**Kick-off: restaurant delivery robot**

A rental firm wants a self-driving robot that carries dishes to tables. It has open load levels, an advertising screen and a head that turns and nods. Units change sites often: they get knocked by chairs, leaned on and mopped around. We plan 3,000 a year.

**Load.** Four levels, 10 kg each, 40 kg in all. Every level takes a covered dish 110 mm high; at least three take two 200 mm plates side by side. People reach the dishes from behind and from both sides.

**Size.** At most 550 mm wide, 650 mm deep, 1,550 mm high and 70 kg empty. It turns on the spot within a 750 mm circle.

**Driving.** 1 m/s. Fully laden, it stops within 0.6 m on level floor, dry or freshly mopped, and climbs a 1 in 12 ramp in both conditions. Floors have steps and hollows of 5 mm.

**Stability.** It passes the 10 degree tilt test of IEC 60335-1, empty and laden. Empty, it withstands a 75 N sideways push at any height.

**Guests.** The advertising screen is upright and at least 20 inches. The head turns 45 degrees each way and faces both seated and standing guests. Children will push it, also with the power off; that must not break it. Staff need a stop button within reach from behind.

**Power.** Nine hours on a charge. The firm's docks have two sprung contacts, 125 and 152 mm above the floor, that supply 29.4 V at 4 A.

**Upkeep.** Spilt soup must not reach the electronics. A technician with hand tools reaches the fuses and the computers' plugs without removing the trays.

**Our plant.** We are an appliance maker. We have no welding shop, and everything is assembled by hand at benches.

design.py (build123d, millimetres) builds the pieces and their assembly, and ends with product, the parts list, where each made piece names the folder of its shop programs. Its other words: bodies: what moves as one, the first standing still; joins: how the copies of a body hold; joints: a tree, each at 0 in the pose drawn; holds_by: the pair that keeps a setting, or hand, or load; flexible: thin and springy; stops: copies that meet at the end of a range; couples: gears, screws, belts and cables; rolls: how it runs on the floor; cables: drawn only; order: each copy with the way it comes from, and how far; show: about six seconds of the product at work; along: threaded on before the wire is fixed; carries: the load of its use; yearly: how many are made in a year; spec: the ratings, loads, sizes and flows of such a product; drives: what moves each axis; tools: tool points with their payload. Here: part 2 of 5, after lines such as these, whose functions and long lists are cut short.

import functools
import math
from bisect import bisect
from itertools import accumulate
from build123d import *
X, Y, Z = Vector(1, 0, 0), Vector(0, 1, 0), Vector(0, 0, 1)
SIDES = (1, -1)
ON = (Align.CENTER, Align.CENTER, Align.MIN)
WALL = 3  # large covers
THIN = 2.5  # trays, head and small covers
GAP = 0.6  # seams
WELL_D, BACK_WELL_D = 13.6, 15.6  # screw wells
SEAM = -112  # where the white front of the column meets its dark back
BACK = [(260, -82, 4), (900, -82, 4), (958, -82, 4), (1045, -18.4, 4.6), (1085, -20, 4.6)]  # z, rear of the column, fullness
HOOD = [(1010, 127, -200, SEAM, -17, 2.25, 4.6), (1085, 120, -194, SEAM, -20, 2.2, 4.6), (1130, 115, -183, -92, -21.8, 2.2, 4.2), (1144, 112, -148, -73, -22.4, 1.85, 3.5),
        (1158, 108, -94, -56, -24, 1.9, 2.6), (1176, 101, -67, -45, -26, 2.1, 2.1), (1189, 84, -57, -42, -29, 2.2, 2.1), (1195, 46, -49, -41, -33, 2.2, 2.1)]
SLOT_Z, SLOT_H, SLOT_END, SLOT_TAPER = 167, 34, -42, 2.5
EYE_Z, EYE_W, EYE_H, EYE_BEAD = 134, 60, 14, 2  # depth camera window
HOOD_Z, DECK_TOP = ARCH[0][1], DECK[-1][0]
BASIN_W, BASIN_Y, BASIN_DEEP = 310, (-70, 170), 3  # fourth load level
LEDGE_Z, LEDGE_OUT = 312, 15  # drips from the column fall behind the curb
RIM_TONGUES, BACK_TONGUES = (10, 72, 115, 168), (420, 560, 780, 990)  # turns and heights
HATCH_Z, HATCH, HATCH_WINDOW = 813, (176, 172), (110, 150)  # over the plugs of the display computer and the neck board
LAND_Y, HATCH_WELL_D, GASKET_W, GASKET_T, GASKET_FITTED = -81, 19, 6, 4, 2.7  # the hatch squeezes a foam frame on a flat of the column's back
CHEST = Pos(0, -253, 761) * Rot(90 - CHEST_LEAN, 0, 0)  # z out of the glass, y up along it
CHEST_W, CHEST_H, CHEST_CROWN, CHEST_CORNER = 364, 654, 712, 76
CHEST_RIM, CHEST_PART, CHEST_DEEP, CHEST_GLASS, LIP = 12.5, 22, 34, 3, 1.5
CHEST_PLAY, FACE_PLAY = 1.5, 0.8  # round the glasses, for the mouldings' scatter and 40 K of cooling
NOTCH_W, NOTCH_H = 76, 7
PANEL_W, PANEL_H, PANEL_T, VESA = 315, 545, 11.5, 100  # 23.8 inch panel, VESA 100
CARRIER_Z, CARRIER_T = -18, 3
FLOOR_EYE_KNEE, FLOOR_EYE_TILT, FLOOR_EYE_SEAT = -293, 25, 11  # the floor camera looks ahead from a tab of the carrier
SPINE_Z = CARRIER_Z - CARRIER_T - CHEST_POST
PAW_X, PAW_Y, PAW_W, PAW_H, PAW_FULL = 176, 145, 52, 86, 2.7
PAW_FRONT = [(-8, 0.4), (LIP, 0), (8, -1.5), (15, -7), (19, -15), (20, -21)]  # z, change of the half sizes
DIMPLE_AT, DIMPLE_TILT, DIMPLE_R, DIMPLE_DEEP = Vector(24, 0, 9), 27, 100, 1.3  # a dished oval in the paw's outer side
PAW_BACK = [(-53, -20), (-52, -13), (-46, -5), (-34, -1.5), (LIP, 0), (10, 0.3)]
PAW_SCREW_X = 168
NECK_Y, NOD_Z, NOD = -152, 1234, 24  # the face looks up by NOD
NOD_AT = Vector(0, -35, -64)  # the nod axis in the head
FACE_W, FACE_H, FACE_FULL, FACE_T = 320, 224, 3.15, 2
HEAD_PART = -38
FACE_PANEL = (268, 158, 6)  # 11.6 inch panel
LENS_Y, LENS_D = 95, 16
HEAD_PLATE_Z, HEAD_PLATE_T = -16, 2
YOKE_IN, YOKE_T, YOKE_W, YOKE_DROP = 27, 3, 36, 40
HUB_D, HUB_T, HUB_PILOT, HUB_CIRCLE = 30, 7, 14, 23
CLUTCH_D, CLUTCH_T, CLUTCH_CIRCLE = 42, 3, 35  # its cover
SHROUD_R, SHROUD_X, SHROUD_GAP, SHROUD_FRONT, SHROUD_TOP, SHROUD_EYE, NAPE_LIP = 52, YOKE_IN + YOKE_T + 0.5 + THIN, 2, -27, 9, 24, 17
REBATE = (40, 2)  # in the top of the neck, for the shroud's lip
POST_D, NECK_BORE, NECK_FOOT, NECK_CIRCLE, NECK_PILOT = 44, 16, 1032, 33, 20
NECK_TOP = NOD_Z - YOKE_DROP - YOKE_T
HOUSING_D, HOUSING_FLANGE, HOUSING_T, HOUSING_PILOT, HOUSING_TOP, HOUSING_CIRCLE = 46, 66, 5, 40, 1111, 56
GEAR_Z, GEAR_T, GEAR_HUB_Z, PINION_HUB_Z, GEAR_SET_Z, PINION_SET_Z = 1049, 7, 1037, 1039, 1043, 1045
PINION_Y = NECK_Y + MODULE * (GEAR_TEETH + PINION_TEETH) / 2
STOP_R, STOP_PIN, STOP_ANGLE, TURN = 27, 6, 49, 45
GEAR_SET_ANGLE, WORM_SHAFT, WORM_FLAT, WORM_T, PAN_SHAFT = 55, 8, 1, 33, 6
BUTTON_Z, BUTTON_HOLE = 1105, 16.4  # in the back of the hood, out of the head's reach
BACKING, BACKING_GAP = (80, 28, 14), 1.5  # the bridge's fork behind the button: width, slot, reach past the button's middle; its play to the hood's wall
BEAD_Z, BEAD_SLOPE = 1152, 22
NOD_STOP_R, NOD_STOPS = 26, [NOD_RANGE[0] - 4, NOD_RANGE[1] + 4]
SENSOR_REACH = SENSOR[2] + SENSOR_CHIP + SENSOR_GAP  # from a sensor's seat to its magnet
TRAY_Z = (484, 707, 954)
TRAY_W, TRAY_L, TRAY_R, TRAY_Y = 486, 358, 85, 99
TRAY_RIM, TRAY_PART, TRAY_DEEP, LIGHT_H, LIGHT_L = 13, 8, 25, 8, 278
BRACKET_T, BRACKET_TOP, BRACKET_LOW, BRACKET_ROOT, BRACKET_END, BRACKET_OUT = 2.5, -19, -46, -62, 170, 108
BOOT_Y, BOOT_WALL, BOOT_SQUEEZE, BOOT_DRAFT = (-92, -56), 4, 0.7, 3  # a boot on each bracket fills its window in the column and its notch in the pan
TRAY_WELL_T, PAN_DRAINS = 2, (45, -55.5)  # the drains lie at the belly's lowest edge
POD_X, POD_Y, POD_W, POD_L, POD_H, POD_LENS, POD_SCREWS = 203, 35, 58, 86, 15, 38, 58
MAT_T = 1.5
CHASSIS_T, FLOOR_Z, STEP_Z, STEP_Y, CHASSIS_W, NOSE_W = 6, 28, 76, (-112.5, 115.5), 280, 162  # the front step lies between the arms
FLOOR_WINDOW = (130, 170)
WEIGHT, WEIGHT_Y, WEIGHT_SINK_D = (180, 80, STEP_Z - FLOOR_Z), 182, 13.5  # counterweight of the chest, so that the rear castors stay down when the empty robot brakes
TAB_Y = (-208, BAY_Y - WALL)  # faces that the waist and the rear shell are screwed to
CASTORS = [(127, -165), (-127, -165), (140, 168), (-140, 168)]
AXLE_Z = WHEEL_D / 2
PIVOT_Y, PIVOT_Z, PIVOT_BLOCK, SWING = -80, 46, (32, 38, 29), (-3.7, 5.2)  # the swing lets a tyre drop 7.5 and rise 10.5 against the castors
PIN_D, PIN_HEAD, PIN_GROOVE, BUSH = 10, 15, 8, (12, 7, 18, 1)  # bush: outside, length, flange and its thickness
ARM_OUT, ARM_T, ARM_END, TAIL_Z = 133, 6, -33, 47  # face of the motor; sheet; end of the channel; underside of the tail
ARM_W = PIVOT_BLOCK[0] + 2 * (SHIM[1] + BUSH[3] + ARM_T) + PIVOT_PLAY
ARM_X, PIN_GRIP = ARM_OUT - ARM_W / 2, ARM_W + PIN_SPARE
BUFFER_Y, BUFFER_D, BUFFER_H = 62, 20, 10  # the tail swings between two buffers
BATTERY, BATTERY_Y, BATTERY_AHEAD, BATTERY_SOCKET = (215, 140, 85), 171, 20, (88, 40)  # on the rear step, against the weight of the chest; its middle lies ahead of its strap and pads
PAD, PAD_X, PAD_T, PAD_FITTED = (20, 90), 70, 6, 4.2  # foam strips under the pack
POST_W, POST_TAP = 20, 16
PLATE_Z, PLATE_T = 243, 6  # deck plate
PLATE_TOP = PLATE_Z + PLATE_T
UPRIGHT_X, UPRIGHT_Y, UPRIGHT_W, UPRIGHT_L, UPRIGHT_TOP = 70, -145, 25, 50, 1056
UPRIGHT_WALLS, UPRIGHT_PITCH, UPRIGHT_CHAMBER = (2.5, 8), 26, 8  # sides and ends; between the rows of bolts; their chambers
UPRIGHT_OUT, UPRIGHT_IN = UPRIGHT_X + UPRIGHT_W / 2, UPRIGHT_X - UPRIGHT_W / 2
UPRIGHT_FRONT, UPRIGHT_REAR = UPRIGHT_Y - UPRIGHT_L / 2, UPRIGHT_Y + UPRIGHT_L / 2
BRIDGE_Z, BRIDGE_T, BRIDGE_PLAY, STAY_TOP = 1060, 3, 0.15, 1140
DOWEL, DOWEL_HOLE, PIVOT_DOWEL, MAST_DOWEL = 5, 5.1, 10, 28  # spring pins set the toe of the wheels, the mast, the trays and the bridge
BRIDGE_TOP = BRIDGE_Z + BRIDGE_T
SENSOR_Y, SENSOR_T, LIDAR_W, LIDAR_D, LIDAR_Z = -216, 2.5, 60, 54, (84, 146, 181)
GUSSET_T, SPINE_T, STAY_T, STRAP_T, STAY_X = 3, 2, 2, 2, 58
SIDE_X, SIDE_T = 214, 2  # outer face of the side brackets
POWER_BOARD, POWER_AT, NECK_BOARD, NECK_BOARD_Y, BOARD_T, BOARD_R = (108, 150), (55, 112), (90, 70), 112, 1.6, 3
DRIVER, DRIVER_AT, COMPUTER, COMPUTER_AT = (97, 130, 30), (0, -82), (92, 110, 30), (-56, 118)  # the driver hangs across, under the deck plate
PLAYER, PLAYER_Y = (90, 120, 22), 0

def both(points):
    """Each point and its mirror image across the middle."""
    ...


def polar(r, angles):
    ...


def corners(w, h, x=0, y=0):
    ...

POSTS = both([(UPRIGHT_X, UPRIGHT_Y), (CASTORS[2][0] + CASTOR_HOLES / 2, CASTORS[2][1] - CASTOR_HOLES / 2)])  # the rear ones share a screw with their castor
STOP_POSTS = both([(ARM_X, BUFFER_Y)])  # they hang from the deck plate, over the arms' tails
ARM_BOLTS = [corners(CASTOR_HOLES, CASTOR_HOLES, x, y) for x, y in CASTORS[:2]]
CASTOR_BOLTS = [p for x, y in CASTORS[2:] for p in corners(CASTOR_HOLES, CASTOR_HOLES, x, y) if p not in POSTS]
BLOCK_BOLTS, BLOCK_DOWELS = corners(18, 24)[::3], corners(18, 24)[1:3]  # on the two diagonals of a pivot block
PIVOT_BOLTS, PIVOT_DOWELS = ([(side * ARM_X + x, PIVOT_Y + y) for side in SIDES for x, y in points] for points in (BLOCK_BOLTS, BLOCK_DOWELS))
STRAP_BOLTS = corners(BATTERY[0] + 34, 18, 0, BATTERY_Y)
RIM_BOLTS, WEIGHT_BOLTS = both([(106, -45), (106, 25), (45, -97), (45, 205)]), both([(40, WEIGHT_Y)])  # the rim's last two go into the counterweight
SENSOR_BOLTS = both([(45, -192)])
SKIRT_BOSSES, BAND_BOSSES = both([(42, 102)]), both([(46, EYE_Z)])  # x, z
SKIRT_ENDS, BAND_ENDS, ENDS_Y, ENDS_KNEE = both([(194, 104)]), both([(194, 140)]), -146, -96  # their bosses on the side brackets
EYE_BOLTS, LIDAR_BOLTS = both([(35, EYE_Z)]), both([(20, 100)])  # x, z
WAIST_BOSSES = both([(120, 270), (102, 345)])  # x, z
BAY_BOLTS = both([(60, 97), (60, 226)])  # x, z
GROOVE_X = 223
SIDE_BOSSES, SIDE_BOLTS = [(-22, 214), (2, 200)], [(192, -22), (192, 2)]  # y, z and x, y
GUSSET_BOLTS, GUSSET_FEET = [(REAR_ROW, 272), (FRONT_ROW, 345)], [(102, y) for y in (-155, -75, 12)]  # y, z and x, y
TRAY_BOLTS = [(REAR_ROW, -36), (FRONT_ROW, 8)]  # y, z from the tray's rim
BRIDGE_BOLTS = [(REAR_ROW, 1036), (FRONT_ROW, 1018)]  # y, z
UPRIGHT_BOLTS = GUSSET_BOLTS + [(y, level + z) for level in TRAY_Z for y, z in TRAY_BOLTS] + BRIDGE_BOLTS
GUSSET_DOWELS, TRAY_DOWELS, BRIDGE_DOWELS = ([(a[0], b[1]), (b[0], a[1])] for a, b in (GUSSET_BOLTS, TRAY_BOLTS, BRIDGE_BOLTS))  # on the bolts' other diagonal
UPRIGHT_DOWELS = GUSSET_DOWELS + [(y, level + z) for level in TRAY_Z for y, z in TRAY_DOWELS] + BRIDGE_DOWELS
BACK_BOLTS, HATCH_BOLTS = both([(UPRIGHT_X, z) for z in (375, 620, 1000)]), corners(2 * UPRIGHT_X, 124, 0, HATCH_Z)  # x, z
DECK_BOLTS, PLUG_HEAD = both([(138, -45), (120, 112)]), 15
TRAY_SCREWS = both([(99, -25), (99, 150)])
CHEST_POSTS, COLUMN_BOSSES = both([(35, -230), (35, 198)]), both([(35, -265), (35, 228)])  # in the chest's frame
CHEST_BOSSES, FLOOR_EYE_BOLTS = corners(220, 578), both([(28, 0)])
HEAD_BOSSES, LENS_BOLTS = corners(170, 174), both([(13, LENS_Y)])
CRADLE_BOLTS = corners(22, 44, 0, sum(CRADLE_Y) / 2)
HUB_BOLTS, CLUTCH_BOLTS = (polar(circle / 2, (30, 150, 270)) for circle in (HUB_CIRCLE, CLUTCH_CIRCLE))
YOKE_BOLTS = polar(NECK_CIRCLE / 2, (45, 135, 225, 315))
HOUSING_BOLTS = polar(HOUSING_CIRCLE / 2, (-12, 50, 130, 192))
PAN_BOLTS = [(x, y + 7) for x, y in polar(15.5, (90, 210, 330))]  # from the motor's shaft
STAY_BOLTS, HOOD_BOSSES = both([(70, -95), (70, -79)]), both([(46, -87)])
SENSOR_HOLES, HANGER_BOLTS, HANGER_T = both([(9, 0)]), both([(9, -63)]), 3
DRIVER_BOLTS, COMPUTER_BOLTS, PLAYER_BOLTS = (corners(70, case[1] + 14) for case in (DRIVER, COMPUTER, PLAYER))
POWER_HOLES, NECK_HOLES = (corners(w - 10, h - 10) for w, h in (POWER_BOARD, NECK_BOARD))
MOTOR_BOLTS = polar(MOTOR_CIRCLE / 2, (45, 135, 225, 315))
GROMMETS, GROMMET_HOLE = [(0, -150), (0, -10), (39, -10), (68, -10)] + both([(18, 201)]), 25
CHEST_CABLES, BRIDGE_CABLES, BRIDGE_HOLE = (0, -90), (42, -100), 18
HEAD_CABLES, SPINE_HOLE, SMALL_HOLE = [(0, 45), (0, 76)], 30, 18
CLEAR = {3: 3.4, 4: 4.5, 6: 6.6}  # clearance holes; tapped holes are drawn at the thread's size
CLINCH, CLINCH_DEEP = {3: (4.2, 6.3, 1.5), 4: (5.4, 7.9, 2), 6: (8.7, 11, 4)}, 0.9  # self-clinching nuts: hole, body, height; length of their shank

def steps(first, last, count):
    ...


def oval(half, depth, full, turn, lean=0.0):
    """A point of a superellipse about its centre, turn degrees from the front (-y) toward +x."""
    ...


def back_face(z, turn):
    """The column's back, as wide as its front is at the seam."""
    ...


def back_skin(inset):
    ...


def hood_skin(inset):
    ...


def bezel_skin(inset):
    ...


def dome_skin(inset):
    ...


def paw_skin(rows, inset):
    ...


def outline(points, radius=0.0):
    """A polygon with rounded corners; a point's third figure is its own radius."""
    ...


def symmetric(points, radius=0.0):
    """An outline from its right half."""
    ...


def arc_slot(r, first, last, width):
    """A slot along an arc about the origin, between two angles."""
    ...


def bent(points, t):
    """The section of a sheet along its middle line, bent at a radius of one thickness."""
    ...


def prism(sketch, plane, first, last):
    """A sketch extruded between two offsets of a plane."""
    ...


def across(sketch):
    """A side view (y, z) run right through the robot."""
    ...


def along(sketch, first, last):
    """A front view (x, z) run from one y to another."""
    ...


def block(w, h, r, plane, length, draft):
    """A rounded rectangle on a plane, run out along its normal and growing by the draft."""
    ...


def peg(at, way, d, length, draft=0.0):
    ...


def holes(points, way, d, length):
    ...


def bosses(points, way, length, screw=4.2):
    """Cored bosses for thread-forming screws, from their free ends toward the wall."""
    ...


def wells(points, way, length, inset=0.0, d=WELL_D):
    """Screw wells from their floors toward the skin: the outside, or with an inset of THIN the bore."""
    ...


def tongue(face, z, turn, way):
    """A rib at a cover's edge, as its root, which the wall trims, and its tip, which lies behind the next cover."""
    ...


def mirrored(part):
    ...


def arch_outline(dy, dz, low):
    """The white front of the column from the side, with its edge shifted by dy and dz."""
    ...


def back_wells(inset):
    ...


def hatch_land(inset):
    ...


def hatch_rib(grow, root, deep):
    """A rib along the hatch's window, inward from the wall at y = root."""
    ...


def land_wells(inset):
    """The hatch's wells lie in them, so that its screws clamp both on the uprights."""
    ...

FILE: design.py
def make_column_back():
    roots, tips = zip(*[tongue(back_face, z, turn, -Y) for z in BACK_TONGUES for turn in (90, 270)])
    with BuildPart() as room:
        add(back_skin(WALL))
        add(hatch_land(WALL))
        add([*back_wells(0), *land_wells(0), hatch_rib(0.8, LAND_Y - WALL, 10), *roots], mode=Mode.SUBTRACT)
    foot = [(200, DECK_TOP - 6), (178, DECK_TOP + GAP, 60)]
    with BuildPart() as cover:
        add(back_skin(0))
        add(along(symmetric(foot[::-1] + [(200, HOOD_Z - GAP)]), SEAM, 0), mode=Mode.INTERSECT)
        add(block(BASIN_W - 30, 1.6, 0.7, Plane((0, BACK[0][1] + LEDGE_OUT, LEDGE_Z), X, -Y), LEDGE_OUT + 16, 1))
        add(hatch_land(0))
        add(room.part, mode=Mode.SUBTRACT)
        add([*tips, *[peg((x, UPRIGHT_REAR, z), Y, BACK_WELL_D, 12, 1) for x, z in BACK_BOLTS], *land_wells(0)])  # the wells reach past the seam
        add(back_wells(THIN) + land_wells(THIN), mode=Mode.SUBTRACT)
        with BuildSketch(Plane.XZ.offset(-UPRIGHT_REAR)):  # the middle holes locate it; the slots take up its shrinkage
            with Locations(*BACK_BOLTS[2:4]):
                Circle(CLEAR[4] / 2)
            with Locations(*BACK_BOLTS[:2], *BACK_BOLTS[4:], *HATCH_BOLTS):
                SlotOverall(CLEAR[4] + 2.5, CLEAR[4], 90)
        extrude(amount=-THIN, mode=Mode.SUBTRACT)
        with BuildSketch(Plane.XZ.offset(-SEAM)):  # for the brackets' boots, and the hatch
            with Locations(*[(0, z) for z in TRAY_Z]):
                add(boot_outline(BOOT_SQUEEZE))
            mirror(about=Plane.YZ)
            with Locations((0, HATCH_Z)):
                RectangleRounded(*HATCH_WINDOW, 8)
        extrude(amount=-60, mode=Mode.SUBTRACT)
    return cover.part


def hatch_wells(inset):
    return wells(upright_at(HATCH_BOLTS, UPRIGHT_REAR + THIN), Y, LAND_Y + GASKET_FITTED - UPRIGHT_REAR - THIN + 1 + inset, inset)


def make_hatch():
    inside = LAND_Y + GASKET_FITTED
    with BuildPart() as hatch:
        add(block(*HATCH, 12, Plane((0, inside, HATCH_Z), X, Y), THIN, -2))
        fillet(hatch.faces().sort_by(Axis.Y)[-1].edges(), 1)
        add([hatch_rib(-3, inside, 14), *hatch_wells(0)])
        add(hatch_wells(THIN), mode=Mode.SUBTRACT)
        add(holes(upright_at(HATCH_BOLTS, UPRIGHT_REAR + THIN), Y, CLEAR[4], THIN), mode=Mode.SUBTRACT)
    return hatch.part


def make_hatch_gasket():
    """Soft, closed-cell and self-adhesive"""
    with BuildPart() as gasket:
        with BuildSketch():
            for inset, mode in ((1, Mode.ADD), (1 + GASKET_W, Mode.SUBTRACT)):
                RectangleRounded(HATCH[0] - 2 * inset, HATCH[1] - 2 * inset, 12 - inset, mode=mode)
        extrude(amount=GASKET_T)
    return gasket.part


def neck_ring():
    """The bead round the neck post, cut off along the slope of the hood."""
    with BuildPart() as bead:
        add(peg((0, NECK_Y, 1200), -Z, POST_D + 10, 90, 1))
        split(bisect_by=Plane((0, NECK_Y, BEAD_Z), X, (0, *polar(1, [90 + BEAD_SLOPE])[0])), keep=Keep.BOTTOM)
        fillet(bead.faces().sort_by(Axis.Z)[-1].edges(), 2.5)
    return bead.part


def neck_opening():
    return peg((0, NECK_Y, 1125), Z, POST_D + 1.4, 75, 0.7)


def button_seat():
    """On the back of the hood, square to its draft."""
    (low, *_, first, _, _), (high, *_, last, _, _) = HOOD[1:3]
    slope = (last - first) / (high - low)
    return Plane((0, first + slope * (BUTTON_Z - low), BUTTON_Z), X, (0, 1, -slope))


def button_hole():
    return peg(button_seat().origin - Y * (WALL + 1), Y, BUTTON_HOLE, 40)


def make_hood():
    with BuildPart() as room:
        add(hood_skin(WALL))
        add(bosses([(x, y, STAY_TOP) for x, y in HOOD_BOSSES], Z, 32), mode=Mode.SUBTRACT)
    with BuildPart() as hood:
        add(hood_skin(0))
        add(neck_ring())
        split(bisect_by=Plane.XY.offset(HOOD_Z), keep=Keep.TOP)
        add(across(arch_outline(0.2, 0.4, 900)), mode=Mode.SUBTRACT)
        add(room.part, mode=Mode.SUBTRACT)
        add(neck_opening(), mode=Mode.SUBTRACT)
        add(button_hole(), mode=Mode.SUBTRACT)
    return hood.part


# ================================================================ chest and paws (moulded)
def chest_outline(inset):
    half, top, crown = CHEST_W / 2 - inset, CHEST_H / 2 - inset, CHEST_CROWN - inset
    shoulder = top - crown + math.sqrt(crown ** 2 - half ** 2)
    with BuildSketch() as sketch:
        with BuildLine():
            for side in SIDES:
                ThreePointArc((side * half, side * shoulder), (0, side * top), (-side * half, side * shoulder))
                Line((-side * half, side * shoulder), (-side * half, -side * shoulder))
        make_face()
        fillet(sketch.vertices(), CHEST_CORNER - inset)
    return sketch.sketch


def chest_half(end, radius, inset, past=0.0):
    """Half of the chest's body from its parting to z = end, drafted and rounded; with past it runs on over the parting."""
    way = math.copysign(1, end + CHEST_PART)
    with BuildPart() as half:
        with BuildSketch(Plane.XY.offset(-CHEST_PART - way * past)):
            add(chest_outline(inset))
        extrude(amount=end + CHEST_PART + way * (past - inset), taper=1.5)
        fillet(half.faces().sort_by(Axis.Z)[-1 if way > 0 else 0].edges(), radius - inset)
        top = NOTCH_H - CHEST_H / 2 + inset  # the notch that the floor camera looks through
        for z, lift in ((-CHEST_PART - 2 * way, 0), (end + 2 * way, 0.4)):
            with BuildSketch(Plane.XY.offset(z)):
                add(symmetric([(NOTCH_W / 2 + 14 + inset / 2, top + lift - 12), (NOTCH_W / 2 + inset / 2, top + lift, 4 + inset)]))
        loft(ruled=True, mode=Mode.SUBTRACT)
    return half.part


def glass_recess(grow):
    with BuildPart() as recess:
        with BuildSketch(Plane.XY.offset(-CHEST_GLASS - grow)):
            add(chest_outline(CHEST_RIM - CHEST_PLAY - 0.7 * grow))
        extrude(amount=12, taper=-1.5)
    return recess.part


def floor_window():
    return block(EYE_W - 6, 2 * NOTCH_H + 12, 1, Plane((0, -CHEST_H / 2, 13 - CHEST_PART), X, -Z), 14, 2)


def make_chest_surround():
    with BuildPart() as room:
        add(chest_half(LIP, 8, WALL, 1))
        add(glass_recess(THIN), mode=Mode.SUBTRACT)
        add(bosses([(x, y, CARRIER_Z) for x, y in CHEST_BOSSES], Z, 16), mode=Mode.SUBTRACT)
    with BuildPart() as surround:
        add(chest_half(LIP, 8, 0))
        add(glass_recess(0), mode=Mode.SUBTRACT)
        add(room.part, mode=Mode.SUBTRACT)
        Box(PANEL_W + 2, PANEL_H + 2, 20, mode=Mode.SUBTRACT)
        add(floor_window(), mode=Mode.SUBTRACT)
    return surround.part


def chest_wells(inset):
    return wells([(x, y, CARRIER_Z - CARRIER_T) for x, y in CHEST_BOSSES], -Z, 18, inset)


def make_chest_back():
    with BuildPart() as room:
        add(chest_half(-CHEST_DEEP, 8, WALL, 1))
        add(chest_wells(0), mode=Mode.SUBTRACT)
        add(bosses(both([(PAW_SCREW_X, PAW_Y, 11 - CHEST_DEEP)]), -Z, 10), mode=Mode.SUBTRACT)
    with BuildPart() as back:
        add(chest_half(-CHEST_DEEP, 8, 0))
        add(room.part, mode=Mode.SUBTRACT)
        add([peg((x, y, CARRIER_Z - CARRIER_T), -Z, WELL_D, 3, 1) for x, y in CHEST_BOSSES])  # the wells reach past the parting
        add(chest_wells(THIN), mode=Mode.SUBTRACT)
        add(holes([(x, y, CARRIER_Z - CARRIER_T) for x, y in CHEST_BOSSES], -Z, CLEAR[4], THIN), mode=Mode.SUBTRACT)
        add(holes(both([(PAW_SCREW_X, PAW_Y, -CHEST_DEEP)]), Z, 3.1, 4), mode=Mode.SUBTRACT)
        add(holes([(x, y, -CHEST_DEEP) for x, y in CHEST_POSTS], Z, 14, 5) + holes([(*CHEST_CABLES, -CHEST_DEEP)], Z, 30, 5), mode=Mode.SUBTRACT)
    return back.part


def make_chest_glass():
    with BuildPart() as glass:
        extrude(chest_outline(CHEST_RIM), -CHEST_GLASS)
    return glass.part


def paw_body(inset):
    way = Vector(math.cos(math.radians(DIMPLE_TILT)), 0, math.sin(math.radians(DIMPLE_TILT)))
    return paw_skin(PAW_FRONT, inset).cut(Pos(DIMPLE_AT + way * (DIMPLE_R - DIMPLE_DEEP)) * Solid.make_sphere(DIMPLE_R + inset))


def make_paw():
    with BuildPart() as paw:
        add(paw_body(0))
        split(bisect_by=Plane.XY.offset(LIP), keep=Keep.TOP)
        add(paw_body(2), mode=Mode.SUBTRACT)
    return paw.part


def paw_well(inset):
    return wells([(PAW_SCREW_X - PAW_X, 0, -CHEST_DEEP)], -Z, 24, inset)


def paw_step():
    """All that lies behind or beside the chest."""
    edge = CHEST_W / 2 - PAW_X + 0.3
    return along(outline([(-50, -110), (50, -110), (50, LIP), (edge + 0.5, LIP), (edge, -CHEST_DEEP, 7), (-50, -CHEST_DEEP)]), -70, 70)


def make_paw_back():
    """Reaches round the edge of the chest"""
    with BuildPart() as room:
        add(paw_skin(PAW_BACK, 2))
        add(paw_well(0), mode=Mode.SUBTRACT)
    with BuildPart() as back:
        add(paw_skin(PAW_BACK, 0))
        add(paw_step(), mode=Mode.INTERSECT)
        add(room.part, mode=Mode.SUBTRACT)
        add(paw_well(THIN), mode=Mode.SUBTRACT)
        add(peg((PAW_SCREW_X - PAW_X, 0, -CHEST_DEEP), -Z, CLEAR[4], THIN), mode=Mode.SUBTRACT)
    return back.part


# ================================================================ head (moulded)
def face_outline(grow):
    points = [oval(FACE_W / 2 + grow, FACE_H / 2 + grow, FACE_FULL, turn) for turn in steps(-177, 183, 40)[:-1]]
    return Face(Wire([Edge.make_spline(points, periodic=True, parameters=list(range(41)))]))


def face_recess():
    return Solid.make_loft([face_outline(grow).wire().moved(Pos(0, 0, z)) for grow, z in ((FACE_PLAY, -FACE_T), (FACE_PLAY + 0.2, 5))], ruled=True)


def make_head_surround():
    with BuildPart() as room:
        add(bezel_skin(THIN))
        add(bosses([(x, y, HEAD_PLATE_Z) for x, y in HEAD_BOSSES], Z, 12), mode=Mode.SUBTRACT)
    with BuildPart() as surround:
        add(bezel_skin(0))
        split(bisect_by=Plane.XY.offset(HEAD_PART), keep=Keep.TOP)
        add(face_recess(), mode=Mode.SUBTRACT)
        add(room.part, mode=Mode.SUBTRACT)
        Box(FACE_PANEL[0] + 2, FACE_PANEL[1] + 2, 20, mode=Mode.SUBTRACT)
        add(peg((0, LENS_Y, 0), -Z, LENS_D + 1, 10), mode=Mode.SUBTRACT)
    return surround.part


def head_wells(inset):
    return wells([(x, y, HEAD_PLATE_Z - HEAD_PLATE_T) for x, y in HEAD_BOSSES], -Z, 70, inset)


def head_drum(grow):
    """What lies within grow of the shroud's drum, drafted toward the face."""
    r = SHROUD_R + grow
    with BuildPart() as drum:
        add(block(2 * (SHROUD_X + grow), 240, 3, Plane(NOD_AT - Z * (SHROUD_R + 6)), 94, 0.6))
        with BuildSketch(Plane.YZ):
            with Locations((NOD_AT.Y, NOD_AT.Z)):
                Circle(r)
                Rectangle(120, 2 * r - 30, align=(Align.MAX, Align.CENTER))
        extrude(amount=50, both=True, mode=Mode.INTERSECT)
    return drum.part


def neck_notch():
    """The shroud and the neck swing in it."""
    return head_drum(SHROUD_GAP)


def nape():
    """It laps over the shroud, down to a lip."""
    with BuildPart() as part:
        add(head_drum(SHROUD_GAP + THIN))
        split(bisect_by=Plane(NOD_AT + Y * NAPE_LIP - Z * SHROUD_R, X, (0, *polar(1, [3])[0])), keep=Keep.TOP)
        split(bisect_by=Plane.XY.offset(NOD_AT.Z - 10), keep=Keep.BOTTOM)
        fillet(part.edges().filter_by(GeomType.LINE, reverse=True), 3)
    return part.part


def make_head_back():
    with BuildPart() as room:
        add(dome_skin(THIN))
        add(head_wells(0), mode=Mode.SUBTRACT)
    floor = HEAD_PLATE_Z - HEAD_PLATE_T
    with BuildPart() as back:
        add(dome_skin(0))
        split(bisect_by=Plane.XY.offset(HEAD_PART), keep=Keep.BOTTOM)
        add(nape())
        add(room.part, mode=Mode.SUBTRACT)
        add([peg((x, y, floor), -Z, WELL_D, floor - HEAD_PART + 2, 1) for x, y in HEAD_BOSSES])  # the wells reach past the parting
        add(head_wells(THIN), mode=Mode.SUBTRACT)
        add(holes([(x, y, floor) for x, y in HEAD_BOSSES], -Z, CLEAR[4], THIN), mode=Mode.SUBTRACT)
        add(neck_notch(), mode=Mode.SUBTRACT)
    return back.part


def shroud_drum(inset):
    """About the nod axis; above it the drum runs on straight, by its draft."""
    front, low, rear = polar(SHROUD_R - inset, (181, 270, 359))
    with BuildPart() as drum:
        with BuildSketch(Plane.YZ):
            with BuildLine():
                ThreePointArc(front, low, rear)
                Polyline(rear, *[(y + math.copysign(0.5, y), z + 28.65) for y, z in (rear, front)], front)
            make_face()
        extrude(amount=50, both=True)
        add(block(2 * (SHROUD_X - inset), 120, 4 - inset, Plane((0, SHROUD_FRONT + inset + 60, -SHROUD_R - 1)), 75, 0.6), mode=Mode.INTERSECT)
    return drum.part


def shroud_mouth():
    """What is cut away: room for the hubs, and in front for the cables and a finger."""
    eye = SHROUD_EYE
    return across(outline([(-60, -35), (SHROUD_FRONT - 3, -35), (-16, -eye, 6), (eye, -eye, eye - 2), (eye + 1.5, SHROUD_TOP), (80, SHROUD_TOP), (80, 60), (-60, 60)]))


def shroud_bore(grow, drop):
    return peg((0, 0, NECK_TOP - NOD_Z - drop), -Z, POST_D + grow, 14, 0.6)


def make_neck_shroud():
    """Its lip lies in the neck's rebate, under the yoke, whose legs keep it from turning"""
    with BuildPart() as room:
        add(shroud_drum(THIN))
        add(shroud_bore(4.6, 0), mode=Mode.SUBTRACT)
    with BuildPart() as shroud:
        add(shroud_drum(0))
        add(room.part, mode=Mode.SUBTRACT)
        add(shroud_mouth(), mode=Mode.SUBTRACT)
        add([shroud_bore(0.5, REBATE[1]), peg((0, 0, NECK_TOP - NOD_Z), -Z, REBATE[0] + 0.3, REBATE[1])], mode=Mode.SUBTRACT)
    return shroud.part


def make_face_glass():
    with BuildPart() as glass:
        add(prism(face_outline(0), Plane.XY, -FACE_T, 0))
        with Locations((0, LENS_Y)):
            Hole(LENS_D / 2 + 0.2)
    return glass.part


# ================================================================ trays (moulded); z = 0 at the top of the rim
def tray_outline(inset):
    with BuildSketch() as sketch:
        with Locations((0, TRAY_Y)):
            RectangleRounded(TRAY_W - 2 * inset, TRAY_L - 2 * inset, TRAY_R - inset)
    return sketch.sketch


def tray_slab(inset, first, last, taper):
    with BuildPart() as slab:
        with BuildSketch(Plane.XY.offset(first)):
            add(tray_outline(inset))
        extrude(amount=last - first, taper=taper)
    return slab.part


def tray_basin(grow):
    with BuildPart() as basin:
        add(tray_slab(TRAY_RIM - 1.3 * grow - 1, 2, -TRAY_PART - grow, 25))
        fillet(basin.faces().sort_by(Axis.Z)[0].edges(), 4 + grow)
    return basin.part


def tray_top(inset):
    """All that lies under the tray's top face, lowered by inset."""
    with BuildPart() as top:
        add(tray_slab(inset - 0.2, -TRAY_PART - 4 - inset, -inset, 3))
        fillet(top.faces().sort_by(Axis.Z)[-1].edges(), 4 - inset)
        add(tray_basin(inset), mode=Mode.SUBTRACT)
    return top.part


def boot_outline(inset, rise=0):
    """Round the right bracket, from the front; with a rise it runs on upward."""
    inner, outer, top, low = UPRIGHT_OUT - BOOT_WALL, BRACKET_OUT + BOOT_WALL, BRACKET_TOP + BOOT_WALL + rise, BRACKET_LOW - BOOT_WALL
    knee, draft = BRACKET_TOP - 11, math.tan(math.radians(BOOT_DRAFT))
    with BuildSketch() as sketch:
        add(outline([(inner - draft * (top - low), top, 1.5), (outer + draft * (top - knee), top, 1.5), (outer, knee, 6), (outer - 13, low, 6), (inner, low, 3)]))
        if inset:
            offset(amount=-inset)
    return sketch.sketch


def make_bracket_boot():
    """About its middle, so that it serves both sides. It grips the bracket; leads and plugs pass inside it, from the column into the pan"""
    web, top, half = UPRIGHT_OUT + BRACKET_T / 2, BRACKET_TOP - BRACKET_T / 2, (BOOT_Y[1] - BOOT_Y[0]) / 2
    inner, high, low = UPRIGHT_OUT + BRACKET_T + BOOT_WALL, BRACKET_TOP - BRACKET_T - BOOT_WALL, BRACKET_LOW
    with BuildPart() as boot:
        add(along(boot_outline(0), -half, half))
        add(along(bent([(web, low), (web, top), (BRACKET_OUT, top)], BRACKET_T), -half, half), mode=Mode.SUBTRACT)
        add(along(outline([(inner, high), (BRACKET_OUT + 2, high), (BRACKET_OUT - 11, low), (inner, low)], 2), -half, half), mode=Mode.SUBTRACT)
    return boot.part


def make_tray():
    floor, boot = -TRAY_PART - THIN, BRACKET_TOP + BOOT_WALL - BOOT_SQUEEZE
    tabs = both([((UPRIGHT_OUT + BRACKET_OUT) / 2 - 0.35, TRAY_Y - TRAY_L / 2 + THIN / 2, boot)])  # they shut the pan's notches above the boots
    with BuildPart() as tray:
        add(tray_top(0))
        add(tray_top(THIN), mode=Mode.SUBTRACT)
        add(tray_slab(-5, -TRAY_PART, -20, 0) - tray_slab(THIN + 2, -TRAY_PART, -20, 0), mode=Mode.SUBTRACT)
        add(bosses([(x, y, BRACKET_TOP) for x, y in TRAY_SCREWS], Z, floor - BRACKET_TOP))
        add([peg((x, y, floor), Z, 3.1, 1, -1) for x, y in TRAY_SCREWS], mode=Mode.SUBTRACT)  # room for the screws' tips
        add([block(BRACKET_OUT - UPRIGHT_OUT + 8, 1.8, 0.6, Plane(p), 0.5 - TRAY_PART - boot, 1) for p in tabs])
        for y in (-45, 5, 65, 125, 175, 230):  # ribs, of which all but the last two lie on the brackets
            add(prism(symmetric([(0.7, BRACKET_TOP), (0.85, floor)]), Plane((0, y, 0), Y, X), -190, 190))
    return tray.part


def tray_pan(inset):
    """The body under the tray: a shallow pan with a belly for the brackets."""
    with BuildPart() as pan:
        add(tray_slab(inset, -TRAY_PART + bool(inset), -TRAY_DEEP + inset, 4))
        fillet(pan.faces().sort_by(Axis.Z)[0].edges(), 8 - inset)
        with BuildSketch(Plane.XY.offset(3 - TRAY_DEEP + inset)):
            with Locations((0, 87 + 0.2 * inset)):
                RectangleRounded(352 - 0.4 * inset, 310 - inset, 60)
        with BuildSketch(Plane((0, 65 + 0.2 * inset, BRACKET_LOW - 1 + inset), X, (0, -0.044, 1))):
            RectangleRounded(240 - 0.4 * inset, 250 - inset, 20)
        loft(ruled=True)
    return pan.part


def tray_wells(inset):
    return wells([(x, y, BRACKET_TOP - BRACKET_T) for x, y in TRAY_SCREWS], -Z, 32, inset)


def pan_notches():
    """Seats of the lights."""
    lights = [block(50, LIGHT_L + GAP, 1, Plane(p), 20, 3) for p in both([(TRAY_W / 2, TRAY_Y, -TRAY_PART - LIGHT_H)])]
    notch = along(boot_outline(BOOT_SQUEEZE, 20), SEAM, BOOT_Y[1] + 0.5)
    return [*lights, notch, mirrored(notch)]

def make_tray_pan():
    with BuildPart() as room:
        add(tray_pan(THIN))
        add(tray_wells(0), mode=Mode.SUBTRACT)
    with BuildPart() as pan:
        add(tray_pan(0))
        add(room.part, mode=Mode.SUBTRACT)
        add(tray_wells(TRAY_WELL_T), mode=Mode.SUBTRACT)
        add(holes([(x, y, BRACKET_TOP - BRACKET_T) for x, y in TRAY_SCREWS], -Z, CLEAR[4], TRAY_WELL_T), mode=Mode.SUBTRACT)
        add(pan_notches(), mode=Mode.SUBTRACT)
        drains = both([(POD_X, POD_Y + side * POD_SCREWS / 2, -TRAY_DEEP) for side in SIDES])  # on the top tray they hold the camera pods
        add(holes(drains, Z, CLEAR[3], THIN) + holes(both([(POD_X, POD_Y, -TRAY_DEEP)]), Z, 12, THIN), mode=Mode.SUBTRACT)
        add(holes(level(both([PAN_DRAINS]), BRACKET_LOW - 8), Z, 4, 8), mode=Mode.SUBTRACT)
    return pan.part


def make_tray_light():
    """The right one; about the middle of the tray."""
    with BuildPart() as light:
        add(Pos(0, -TRAY_Y) * tray_slab(0, -TRAY_PART, -TRAY_PART - LIGHT_H, 2))
        add(Pos(0, -TRAY_Y) * tray_slab(WALL + 0.2, -TRAY_PART - LIGHT_H, -TRAY_PART, 1), mode=Mode.SUBTRACT)
        with Locations((TRAY_W / 2, 0)):
            Box(60, LIGHT_L, 60, mode=Mode.INTERSECT)
    return light.part


def make_tray_mat():
    return tray_slab(TRAY_RIM + 8, 0, MAT_T, 0)


def pod_body(inset):
    with BuildPart() as pod:
        with BuildSketch(Plane.XY.offset(bool(inset))):
            RectangleRounded(POD_W - 2 * inset, POD_L - 2 * inset, 26 - inset)
        extrude(amount=inset - POD_H - bool(inset), taper=18)
        fillet(pod.faces().sort_by(Axis.Z)[0].edges(), 4 - inset)
    return pod.part


def make_camera_pod():
    with BuildPart() as room:
        add(pod_body(2))
        add(bosses([(0, side * POD_SCREWS / 2, 0) for side in SIDES], -Z, POD_H, 2.9), mode=Mode.SUBTRACT)
    with BuildPart() as pod:
        add(pod_body(0))
        add(room.part, mode=Mode.SUBTRACT)
        Hole(POD_LENS / 2 + 0.2)
    return pod.part


def level(points, z):
    return [(x, y, z) for x, y in points]


def upright_at(points, y):
    return [(x, y, z) for x, z in points]


def sideways(points, x):
    return [(x, y, z) for y, z in points]


def shifted(points, by):
    return [(x + by[0], y + by[1]) for x, y in points]


def make_chassis():
    low, high, lip = FLOOR_Z - CHASSIS_T / 2, STEP_Z - CHASSIS_T / 2, TAB_Y[1] - CHASSIS_T / 2
    (front, rear), nose, flank, wing = STEP_Y, NOSE_W / 2, CHASSIS_W / 2, CASTORS[2][0] + 33
    knee = front + 2 * CHASSIS_T - 0.5  # the floor widens behind its front bend
    plan = symmetric([(nose, -207, 8), (nose, knee, 2), (flank, knee, 6), (flank, 127, 2), (wing, 132, 4), (wing, 199, 10), (76, 217, 5), (76, 240)])
    with BuildPart() as chassis:
        add(across(bent([(-220, high), (front, high), (front, low), (rear, low), (rear, high), (lip, high), (lip, 110)], CHASSIS_T)))
        add(prism(plan, Plane.XY, 0, 120), mode=Mode.INTERSECT)
        for points, d in ((CASTOR_BOLTS + PIVOT_BOLTS, 6), (PIVOT_DOWELS, DOWEL), (STRAP_BOLTS + RIM_BOLTS[:-2], 4), (SENSOR_BOLTS, CLEAR[4]), (POSTS, CLEAR[6])):
            add(holes(level(points, 0), Z, d, 80), mode=Mode.SUBTRACT)
        add(holes(upright_at(BAY_BOLTS[:2], TAB_Y[1]), -Y, 4, CHASSIS_T), mode=Mode.SUBTRACT)
        with Locations(*level(WEIGHT_BOLTS, STEP_Z)):  # flush under the pack
            CounterSinkHole(CLEAR[6] / 2, WEIGHT_SINK_D / 2, CHASSIS_T, 90)
        with BuildSketch():
            RectangleRounded(*FLOOR_WINDOW, 15)
        extrude(amount=FLOOR_Z, mode=Mode.SUBTRACT)
    return chassis.part


def channel(inside, t, floor, top):
    """The section of a U that stands on floor."""
    half = (inside + t) / 2
    return bent([(-half, top), (-half, floor + t / 2), (half, floor + t / 2), (half, top)], t)


@functools.cache
def make_arm_right():
    """A channel that lies over the pivot block. Its back spreads into the castor's pad, and its outer web runs on to the motor and the tail."""
    (x, y), inner, outer, back = CASTORS[0], ARM_OUT - ARM_W + ARM_T / 2, ARM_OUT - ARM_T / 2, STEP_Z - ARM_T / 2
    nose, heel, eye, tail = y - 32, y + 32, PIVOT_Z - 14, (BUFFER_Y - 12, BUFFER_Y + 12)
    start, lobe, under, knee = heel + ARM_T, ARM_END + ARM_T, STEP_Z - 2.5 * ARM_T, TAIL_Z + 2.5 * ARM_T  # reliefs and feet of the bends
    inner_web = [(nose, STEP_Z), (nose, TAIL_Z, 4), (PIVOT_Y - 30, TAIL_Z, 10), (PIVOT_Y - 14, eye, 10), (PIVOT_Y + 14, eye, 10), (PIVOT_Y + 30, TAIL_Z, 10), (ARM_END, TAIL_Z, 4), (ARM_END, STEP_Z)]
    outer_web = [(start, under + 3), (start, TAIL_Z, 4), (PIVOT_Y - 14, eye, 10), (PIVOT_Y + 14, eye, 10), (-14, eye + 4, 20), (tail[0] - 6, knee, 4), (tail[1], knee), (tail[1], knee + 14, 8),
                 (22, AXLE_Z + 28, 20), (lobe, AXLE_Z + 28, 14), (lobe, under, 2.9), (ARM_END, under, 2.9), (ARM_END, under + 3)]
    pad = [(ARM_X, nose), (x + 32, nose, 8), (x + 32, heel, 4), (outer - 2 * ARM_T, heel, 2.9), (outer - 2 * ARM_T, start, 2.9), (outer - 1.5 * ARM_T, start), (ARM_X, start + 10)]
    with BuildPart() as arm:
        add(along(bent([(inner, 0), (inner, back), (ARM_X, back)], ARM_T), nose, ARM_END))
        add(across(outline(inner_web)), mode=Mode.INTERSECT)
        add(along(bent([(ARM_X, back), (outer, back), (outer, under)], ARM_T), start, ARM_END))
        add(prism(outline(pad), Plane.XY, STEP_Z - ARM_T, STEP_Z))
        add(prism(outline(outer_web), Plane.YZ, ARM_OUT - ARM_T, ARM_OUT))
        add(along(bent([(outer, knee), (outer, TAIL_Z + ARM_T / 2), (ARM_X - 12, TAIL_Z + ARM_T / 2)], ARM_T), *tail))
        add(peg((ARM_OUT, PIVOT_Y, PIVOT_Z), -X, BUSH[0], ARM_W), mode=Mode.SUBTRACT)
        add(holes(sideways(shifted(MOTOR_BOLTS, (0, AXLE_Z)), ARM_OUT), -X, CLEAR[6], ARM_T) + [peg((ARM_OUT, 0, AXLE_Z), -X, 16.3, ARM_T)], mode=Mode.SUBTRACT)
        add(holes(level(ARM_BOLTS[0], STEP_Z), -Z, 6, ARM_T), mode=Mode.SUBTRACT)
    return arm.part


def make_arm_left():
    return mirrored(make_arm_right())


def make_battery_strap():
    """About the middle of its feet, on the rear step; it presses the pack into its foam."""
    w, length, h = BATTERY
    top, leg, cheek, foot = PAD_FITTED + h + STRAP_T / 2, (w + STRAP_T) / 2 + 0.5, (length + STRAP_T) / 2 + 0.5, w / 2 + 24
    with BuildPart() as strap:
        add(along(bent([(-foot, STRAP_T / 2), (-leg, STRAP_T / 2), (-leg, top), (leg, top), (leg, STRAP_T / 2), (foot, STRAP_T / 2)], STRAP_T), -16, 16))
        add(prism(bent(shifted([(-cheek, top - 22), (-cheek, top), (cheek, top), (cheek, top - 22)], (-BATTERY_AHEAD, 0)), STRAP_T), Plane.YZ, -30, 30))
        add(holes([(x, y - BATTERY_Y, 0) for x, y in STRAP_BOLTS], Z, CLEAR[4], STRAP_T), mode=Mode.SUBTRACT)
    return strap.part


def make_battery_pad():
    with BuildPart() as pad:
        with BuildSketch():
            RectangleRounded(*PAD, 4)
        extrude(amount=PAD_T)
    return pad.part


def make_deck_plate():
    mid, (front, rear) = PLATE_Z + PLATE_T / 2, (TAB_Y[0] + PLATE_T / 2, TAB_Y[1] - PLATE_T / 2)
    plan = symmetric([(130, -220), (130, -100, 20), (204, -40, 10), (204, 30, 20), (178, 160, 20), (76, 216, 5), (76, 240)])
    with BuildPart() as plate:
        add(across(bent([(front, WAIST_BOSSES[0][1] + 9), (front, mid), (rear, mid), (rear, 215)], PLATE_T)))
        add(prism(plan, Plane.XY, 200, 290), mode=Mode.INTERSECT)
        for points, d in ((POSTS + STOP_POSTS, CLEAR[6]), (both(SIDE_BOLTS), CLEAR[4]), (both(GUSSET_FEET), 6), (GROMMETS, GROMMET_HOLE),
                          (DECK_BOLTS + shifted([p[::-1] for p in DRIVER_BOLTS], DRIVER_AT) + shifted(COMPUTER_BOLTS, COMPUTER_AT), 4), (shifted(POWER_HOLES, POWER_AT), 3)):
            add(holes(level(points, PLATE_Z), Z, d, PLATE_T), mode=Mode.SUBTRACT)
        add(holes(upright_at(WAIST_BOSSES[:2], TAB_Y[0]), Y, CLEAR[4], PLATE_T) + holes(upright_at(BAY_BOLTS[2:], TAB_Y[1]), -Y, 4, PLATE_T), mode=Mode.SUBTRACT)
    return plate.part


def make_sensor_bracket():
    face, foot = SENSOR_Y - SENSOR_T / 2, STEP_Z + SENSOR_T / 2
    with BuildPart() as bracket:
        add(across(bent([(face, 150), (face, foot), (-180, foot)], SENSOR_T)))
        add(along(symmetric([(58, 60), (58, EYE_Z + 9, 6)]), -230, -170), mode=Mode.INTERSECT)
        add(holes(level(SENSOR_BOLTS, STEP_Z), Z, CLINCH[4][0], SENSOR_T), mode=Mode.SUBTRACT)
        for points, d in ((SKIRT_BOSSES + BAND_BOSSES + LIDAR_BOLTS, CLEAR[4]), (EYE_BOLTS, CLEAR[3])):
            add(holes(upright_at(points, SENSOR_Y), -Y, d, SENSOR_T), mode=Mode.SUBTRACT)
    return bracket.part


@functools.cache
def make_side_bracket_right():
    """Hangs under the deck plate and carries the side cover, its lamp and the ends of skirt, band and slot liner."""
    web, top, ear = SIDE_X - SIDE_T / 2, PLATE_Z - SIDE_T / 2, SLOT_END + THIN + SIDE_T / 2
    (x, low), (_, high), tab, root = SKIRT_ENDS[0], BAND_ENDS[0], ENDS_Y + SIDE_T / 2, ENDS_KNEE + 3 * SIDE_T
    with BuildPart() as bracket:
        add(along(bent([(web, high), (web, top), (182, top)], SIDE_T), -32, 12))
        add(prism(outline([(12, high + 6), (12, 130, 10), (-40, low - 6, 10), (root, low - 6), (root, high + 6)]), Plane.YZ, SIDE_X - SIDE_T, SIDE_X))
        add(prism(bent([(web, root), (web, ENDS_KNEE), (x + 6.5, tab), (x - 7, tab)], SIDE_T), Plane.XY, low - 6, high + 6))
        add(prism(bent([(web, 0), (web, ear), (GROOVE_X + 7, ear)], SIDE_T), Plane.XY, SLOT_Z - 8, SLOT_Z + 8))
        add(holes(level(SIDE_BOLTS, PLATE_Z), -Z, CLINCH[4][0], SIDE_T) + holes(sideways(SIDE_BOSSES, SIDE_X), -X, CLEAR[4], SIDE_T), mode=Mode.SUBTRACT)
        add([peg((GROOVE_X, SLOT_END, SLOT_Z), Y, CLINCH[3][0], 10), *holes(upright_at([(x, low), (x, high)], ENDS_Y), Y, CLEAR[4], SIDE_T)], mode=Mode.SUBTRACT)
    return bracket.part


def make_side_bracket_left():
    return mirrored(make_side_bracket_right())


@functools.cache
def make_gusset_right():
    web, foot, face = UPRIGHT_OUT + GUSSET_T / 2, PLATE_TOP + GUSSET_T / 2, TAB_Y[0] + GUSSET_T / 2
    (x, z), toe, heel = WAIST_BOSSES[2], GUSSET_FEET[0][1] - 13, GUSSET_FEET[-1][1] + 12
    with BuildPart() as gusset:
        add(along(bent([(web, z + 14), (web, foot), (x + 12, foot)], GUSSET_T), toe, heel))
        add(across(outline([(toe, 240), (heel, 240), (heel, 270, 5), (UPRIGHT_REAR, 292, 5), (UPRIGHT_REAR, z + 14, 5), (toe, z + 14)])), mode=Mode.INTERSECT)
        add(prism(bent([(web, toe), (web, face), (x + 9, face)], GUSSET_T), Plane.XY, z - 14, z + 14))  # for the waist
        add(holes(sideways(GUSSET_BOLTS, UPRIGHT_OUT), X, CLEAR[6], GUSSET_T) + holes(level(GUSSET_FEET, PLATE_TOP), Z, CLEAR[6], GUSSET_T), mode=Mode.SUBTRACT)
        add([peg((x, TAB_Y[0], z), Y, CLEAR[4], GUSSET_T), *holes(sideways(GUSSET_DOWELS, UPRIGHT_OUT), X, DOWEL_HOLE, GUSSET_T)], mode=Mode.SUBTRACT)
    return gusset.part


def make_gusset_left():
    return mirrored(make_gusset_right())


def in_chest(y, z):
    p = (CHEST.inverse() * Pos(0, y, z)).position
    return round(p.Y, 2), round(p.Z, 2)


def spine_bolts():
    return [in_chest(y, tray + z) for tray in TRAY_Z for y, z in TRAY_BOLTS]


def make_spine():
    """Ties the uprights together and leans the chest back; in the chest's frame."""
    half, web, low, high = UPRIGHT_IN - SPINE_T / 2, SPINE_Z - SPINE_T / 2, -345, 245
    bolts = spine_bolts()
    (_, deep), (_, shallow) = in_chest(UPRIGHT_REAR - 2, 420), in_chest(UPRIGHT_REAR - 2, 1000)
    with BuildPart() as spine:
        add(along(bent([(-half, -170), (-half, web), (half, web), (half, -170)], SPINE_T), low, high))
        add(across(outline([(low, 0), (low, round(deep), 10), (high, round(shallow), 10), (high, 0)])), mode=Mode.INTERSECT)
        for (first, _), (last, _) in zip(bolts[1::2], bolts[2::2]):  # between the trays the flanges are cut back
            add(across(outline([(round(first) + 14, -170), (round(first) + 30, SPINE_Z - 24, 15), (round(last) - 30, SPINE_Z - 24, 15), (round(last) - 14, -170)])), mode=Mode.SUBTRACT)
        add(holes(sideways(bolts, -100), X, CLINCH[6][0], 200), mode=Mode.SUBTRACT)
        for points, d in ((CHEST_POSTS, CLEAR[6]), (COLUMN_BOSSES, CLEAR[4]), ([CHEST_CABLES], SPINE_HOLE), (shifted(PLAYER_BOLTS, (0, PLAYER_Y)), CLINCH[4][0]),
                          (shifted(NECK_HOLES, (0, NECK_BOARD_Y)), CLINCH[3][0])):
            add(holes(level(points, SPINE_Z), -Z, d, SPINE_T), mode=Mode.SUBTRACT)
        with BuildSketch(Plane.XY.offset(SPINE_Z)):
            with Locations((0, PLAYER_Y), (0, -160)):
                RectangleRounded(60, 90, 10)
        extrude(amount=-SPINE_T, mode=Mode.SUBTRACT)
    return spine.part


@functools.cache
def make_tray_bracket_right():
    """z = 0 at the tray's rim."""
    web, top, start, root = UPRIGHT_OUT + BRACKET_T / 2, BRACKET_TOP - BRACKET_T / 2, UPRIGHT_REAR + 8, UPRIGHT_FRONT + 2
    under = BRACKET_TOP - 3 * BRACKET_T  # foot of the bend's relief
    side_view = [(root, BRACKET_ROOT, 5), (BOOT_Y[0] - 20, BRACKET_ROOT, 8), (BOOT_Y[0] - 4, BRACKET_LOW, 8), (-52, BRACKET_LOW), (BRACKET_END, -34, 3), (BRACKET_END, under), (start - 4, under, 1.5),
                 (start - 4, -13, 4), (UPRIGHT_REAR - 4, 20, 5), (root, 20, 5)]
    with BuildPart() as bracket:
        add(prism(outline(side_view), Plane.YZ, UPRIGHT_OUT, UPRIGHT_OUT + BRACKET_T))
        add(along(bent([(web, under), (web, top), (BRACKET_OUT, top)], BRACKET_T), start, BRACKET_END))
        add(holes(sideways(TRAY_BOLTS, UPRIGHT_OUT), X, CLEAR[6], BRACKET_T) + holes(level(TRAY_SCREWS[::2], BRACKET_TOP), -Z, CLEAR[4], BRACKET_T), mode=Mode.SUBTRACT)
        add(holes(sideways(TRAY_DOWELS, UPRIGHT_OUT), X, DOWEL_HOLE, BRACKET_T), mode=Mode.SUBTRACT)
    return bracket.part


def make_tray_bracket_left():
    return mirrored(make_tray_bracket_right())


def button_backing(root):
    """A fork bent up from the bridge's rear edge, at y = root. It stands inside the hood's wall, astride the stop button's nut, and takes a blow on the button."""
    (w, slot, reach), middle = BACKING, button_seat().offset(-WALL - BACKING_GAP - BRIDGE_T / 2)
    knee, tip = (middle.from_local_coords((0, down)) for down in ((BRIDGE_Z + BRIDGE_T / 2 - middle.origin.Z) / middle.y_dir.Z, -reach))
    with BuildPart() as fork:
        add(prism(bent([(root, knee.Z), (knee.Y, knee.Z), (tip.Y, tip.Z)], BRIDGE_T), Plane.YZ, -w / 2, w / 2))
        with BuildSketch(middle):
            SlotCenterPoint((0, -reach), (0, 0), slot)
        extrude(amount=BRIDGE_T, both=True, mode=Mode.SUBTRACT)
        fillet(fork.edges().filter_by(Axis(middle.origin, middle.z_dir)).group_by(Axis.Z)[-1], 6)
    return fork.part


def make_bridge():
    leg, top, front, rear = UPRIGHT_OUT + BRIDGE_PLAY + BRIDGE_T / 2, BRIDGE_Z + BRIDGE_T / 2, -166, HANGER_BOLTS[0][1] + 8
    nose = NECK_Y - HOUSING_FLANGE / 2 - 4
    with BuildPart() as bridge:
        add(along(bent([(-leg, 1000), (-leg, top), (leg, top), (leg, 1000)], BRIDGE_T), front, rear))
        add(across(outline([(front, 1070), (front, 1006, 6), (UPRIGHT_REAR, 1006, 6), (rear, 1038, 6), (rear, 1070)])), mode=Mode.INTERSECT)
        add(prism(symmetric([(30, nose, 10), (60, front)]), Plane.XY, BRIDGE_Z, BRIDGE_TOP))
        add(button_backing(rear))
        add(holes(sideways(BRIDGE_BOLTS, -100), X, CLEAR[6], 200) + holes(sideways(BRIDGE_DOWELS, -100), X, DOWEL_HOLE, 200), mode=Mode.SUBTRACT)
        for points, d in (([(0, NECK_Y)], HOUSING_PILOT + 0.3), (shifted(HOUSING_BOLTS, (0, NECK_Y)), CLINCH[4][0]), ([(0, PINION_Y)], 12.3), (shifted(PAN_BOLTS, (0, PINION_Y)), CLEAR[3]),
                          (STAY_BOLTS, CLEAR[4]), (HANGER_BOLTS, 3), (both([BRIDGE_CABLES]), BRIDGE_HOLE)):
            add(holes(level(points, BRIDGE_Z), Z, d, BRIDGE_T), mode=Mode.SUBTRACT)
        add(prism(arc_slot(STOP_R, -90 - STOP_ANGLE, STOP_ANGLE - 90, STOP_PIN + 0.6), Plane((0, NECK_Y, 0)), BRIDGE_Z, BRIDGE_TOP), mode=Mode.SUBTRACT)  # for the stop pin
    return bridge.part


def make_sensor_hanger():
    """Holds the turn's angle sensor under the pinion, which makes less than one turn from stop to stop."""
    top, low, y = BRIDGE_Z - HANGER_T / 2, PINION_HUB_Z - SENSOR_REACH - HANGER_T / 2, HANGER_BOLTS[0][1]
    with BuildPart() as hanger:
        add(prism(bent([(y + 7, top), (y - 12, top), (y - 12, low), (PINION_Y - 9, low)], HANGER_T), Plane.YZ, -15, 15))
        add(holes(level(HANGER_BOLTS, BRIDGE_Z), -Z, CLEAR[3], HANGER_T), mode=Mode.SUBTRACT)
        add(holes(level(shifted(SENSOR_HOLES, (0, PINION_Y)), low - HANGER_T / 2), Z, 3, HANGER_T), mode=Mode.SUBTRACT)
    return hanger.part


def make_hood_stay():
    """The right one, about the line of its screws."""
    (x, y), foot, top = HOOD_BOSSES[0], BRIDGE_TOP + STAY_T / 2, STAY_TOP - STAY_T / 2
    with BuildPart() as stay:
        add(along(bent([(STAY_BOLTS[0][0] + 8, foot), (STAY_X, foot), (STAY_X, top), (x - 7, top)], STAY_T), -15, 15))
        add(holes([(u, v - y, BRIDGE_TOP) for u, v in STAY_BOLTS[::2]], Z, CLINCH[4][0], STAY_T) + [peg((x, 0, STAY_TOP), -Z, CLEAR[4], STAY_T)], mode=Mode.SUBTRACT)
    return stay.part


def floor_eye_seat():
    """On the back of the carrier's tab."""
    return Pos(0, FLOOR_EYE_KNEE, -CARRIER_T / 2) * Rot(-FLOOR_EYE_TILT, 0, 0) * Pos(0, -FLOOR_EYE_SEAT, -CARRIER_T / 2) * Rot(0, 180, 0)


def make_chest_carrier():
    mid, root = -CARRIER_T / 2, FLOOR_EYE_KNEE + 8
    tip = shifted(polar(FLOOR_EYE_SEAT + 8, [180 - FLOOR_EYE_TILT]), (FLOOR_EYE_KNEE, mid))[0]
    with BuildPart() as carrier:
        with BuildSketch():
            add(symmetric([(44, root, 2), (44, -300, 4), (122, -300, 10), (122, 300, 10)]))
            for points, w, h in ((both([(86, -160), (86, 160)]), 36, 170), (both([(86, 0)]), 36, 110), ([(0, 120)], 96, 100), ([(0, 0)], 70, 70), ([(0, -165)], 96, 70)):
                with Locations(*points):
                    RectangleRounded(w, h, 10, mode=Mode.SUBTRACT)
            for points, d in ((CHEST_POSTS, CLEAR[6]), (CHEST_BOSSES + corners(VESA, VESA), CLEAR[4]), ([CHEST_CABLES], 44)):
                with Locations(*points):
                    Circle(d / 2, mode=Mode.SUBTRACT)
        extrude(amount=-CARRIER_T)
        add(prism(bent([(root, mid), (FLOOR_EYE_KNEE, mid), tip], CARRIER_T), Plane.YZ, -38, 38))
        add([floor_eye_seat() * hole for hole in holes(level(FLOOR_EYE_BOLTS, 0), -Z, CLEAR[3], CARRIER_T)], mode=Mode.SUBTRACT)
    return carrier.part


def make_head_plate():
    with BuildPart() as plate:
        with BuildSketch():
            add(symmetric([(94, -95, 8), (94, 95, 8), (40, 95, 6), (22, 103, 6)]))
            for points, d in ((HEAD_BOSSES + CRADLE_BOLTS, CLEAR[4]), (LENS_BOLTS, CLEAR[3]), (HEAD_CABLES, SMALL_HOLE)):
                with Locations(*points):
                    Circle(d / 2, mode=Mode.SUBTRACT)
        extrude(amount=-HEAD_PLATE_T)
    return plate.part


def make_yoke():
    """z = 0 on the neck tube. The motor's shaft drops into the slot of the right leg, which carries the clutch; the nod's stop pin runs in an arc in the left one."""
    axis, half = YOKE_DROP + YOKE_T, YOKE_W / 2
    up, down = (180 - NOD + end for end in NOD_STOPS)
    side, ear = Plane((0, 0, axis), Y, X), [(*p, 8) for p in polar(NOD_STOP_R + 9, (up - 12, (up + down) / 2, down + 12))]
    with BuildSketch() as right_leg:
        Circle(CLUTCH_CIRCLE / 2 + 5)
        Rectangle(YOKE_W, axis + 1, align=(Align.CENTER, Align.MAX))
        Rectangle(WORM_SHAFT + 1, axis, align=(Align.CENTER, Align.MIN), mode=Mode.SUBTRACT)
    with BuildSketch() as left_leg:
        add(outline([(half, -axis - 1), (half, half - 2, 11), *ear, (-half, -half, 8), (-half, -axis - 1)]))
        add(arc_slot(NOD_STOP_R, up, down, STOP_PIN + 0.6), mode=Mode.SUBTRACT)
    with BuildPart() as yoke:
        add([prism(right_leg.sketch, side, 0, 40), prism(left_leg.sketch, side, -40, 0)])
        add(along(channel(2 * YOKE_IN, YOKE_T, 0, 80), -40, 40), mode=Mode.INTERSECT)
        add(peg((-50, 0, axis), X, HUB_PILOT + 0.2, 100), mode=Mode.SUBTRACT)
        for points, way in ((CLUTCH_BOLTS, X), (HUB_BOLTS, -X)):
            add(holes(sideways(shifted(points, (0, axis)), 0), way, 3, 50), mode=Mode.SUBTRACT)
        add([peg((0, 0, 0), Z, NECK_PILOT + 0.2, YOKE_T)] + holes(level(YOKE_BOLTS, 0), Z, CLEAR[4], YOKE_T), mode=Mode.SUBTRACT)
    return yoke.part


# ================================================================ cast and sawn pieces
def weight_holes():
    """Mouth, way, thread and depth."""
    return [((x, y - WEIGHT_Y, WEIGHT[2]), -Z, 6, POST_TAP) for x, y in WEIGHT_BOLTS] + [((x, y - WEIGHT_Y, 0), Z, 4, 8) for x, y in RIM_BOLTS[-2:]]


def weight_casting():
    """Drafted from its underside, which is the parting."""
    with BuildPart() as casting:
        with BuildSketch():
            RectangleRounded(*WEIGHT[:2], 8)
        extrude(amount=WEIGHT[2], taper=1.5)
        fillet(casting.faces().sort_by(Axis.Z)[-1].edges(), 4)
    return casting.part


def make_counterweight():
    with BuildPart() as weight:
        add(weight_casting())
        add([peg(*hole) for hole in weight_holes()], mode=Mode.SUBTRACT)
    return weight.part


def make_pivot_block():
    with BuildPart() as part:
        Box(*PIVOT_BLOCK, align=ON)
        add(peg((-PIVOT_BLOCK[0] / 2, 0, PIVOT_Z - FLOOR_Z), X, PIN_D, PIVOT_BLOCK[0]), mode=Mode.SUBTRACT)
        for points, d in ((BLOCK_BOLTS, CLEAR[6]), (BLOCK_DOWELS, DOWEL_HOLE)):
            add(holes(level(points, 0), Z, d, PIVOT_BLOCK[2]), mode=Mode.SUBTRACT)
    return part.part


def make_post():
    height = PLATE_Z - STEP_Z
    with BuildPart() as post:
        Box(POST_W, POST_W, height, align=ON)
        add([peg((0, 0, 0), Z, 6, POST_TAP), peg((0, 0, height), -Z, 6, POST_TAP), peg((0, -POST_W / 2, SLOT_Z - STEP_Z), Y, 4, POST_W)], mode=Mode.SUBTRACT)
    return post.part


def upright_section():
    """Each row of bolts clamps on an end wall and a web; the end walls also take the screws of the column's back."""
    inside = UPRIGHT_W - 2 * UPRIGHT_WALLS[0]
    with BuildSketch() as section:
        RectangleRounded(UPRIGHT_W, UPRIGHT_L, 1.5)
        RectangleRounded(inside, UPRIGHT_PITCH - UPRIGHT_CHAMBER - 2 * UPRIGHT_WALLS[0], 2, mode=Mode.SUBTRACT)
        with GridLocations(0, UPRIGHT_PITCH, 1, 2):
            RectangleRounded(inside, UPRIGHT_CHAMBER, 2, mode=Mode.SUBTRACT)
    return section.sketch


def make_upright():
    with BuildPart() as upright:
        extrude(upright_section(), UPRIGHT_TOP - PLATE_TOP)
        for points, d in ((UPRIGHT_BOLTS, CLEAR[6]), (UPRIGHT_DOWELS, DOWEL)):
            add(holes([(-UPRIGHT_W / 2, y - UPRIGHT_Y, z - PLATE_TOP) for y, z in points], X, d, UPRIGHT_W), mode=Mode.SUBTRACT)
        add(holes([(0, UPRIGHT_L / 2, z - PLATE_TOP) for _, z in (BACK_BOLTS + HATCH_BOLTS)[::2]], -Y, 4, UPRIGHT_WALLS[1]), mode=Mode.SUBTRACT)
    return upright.part
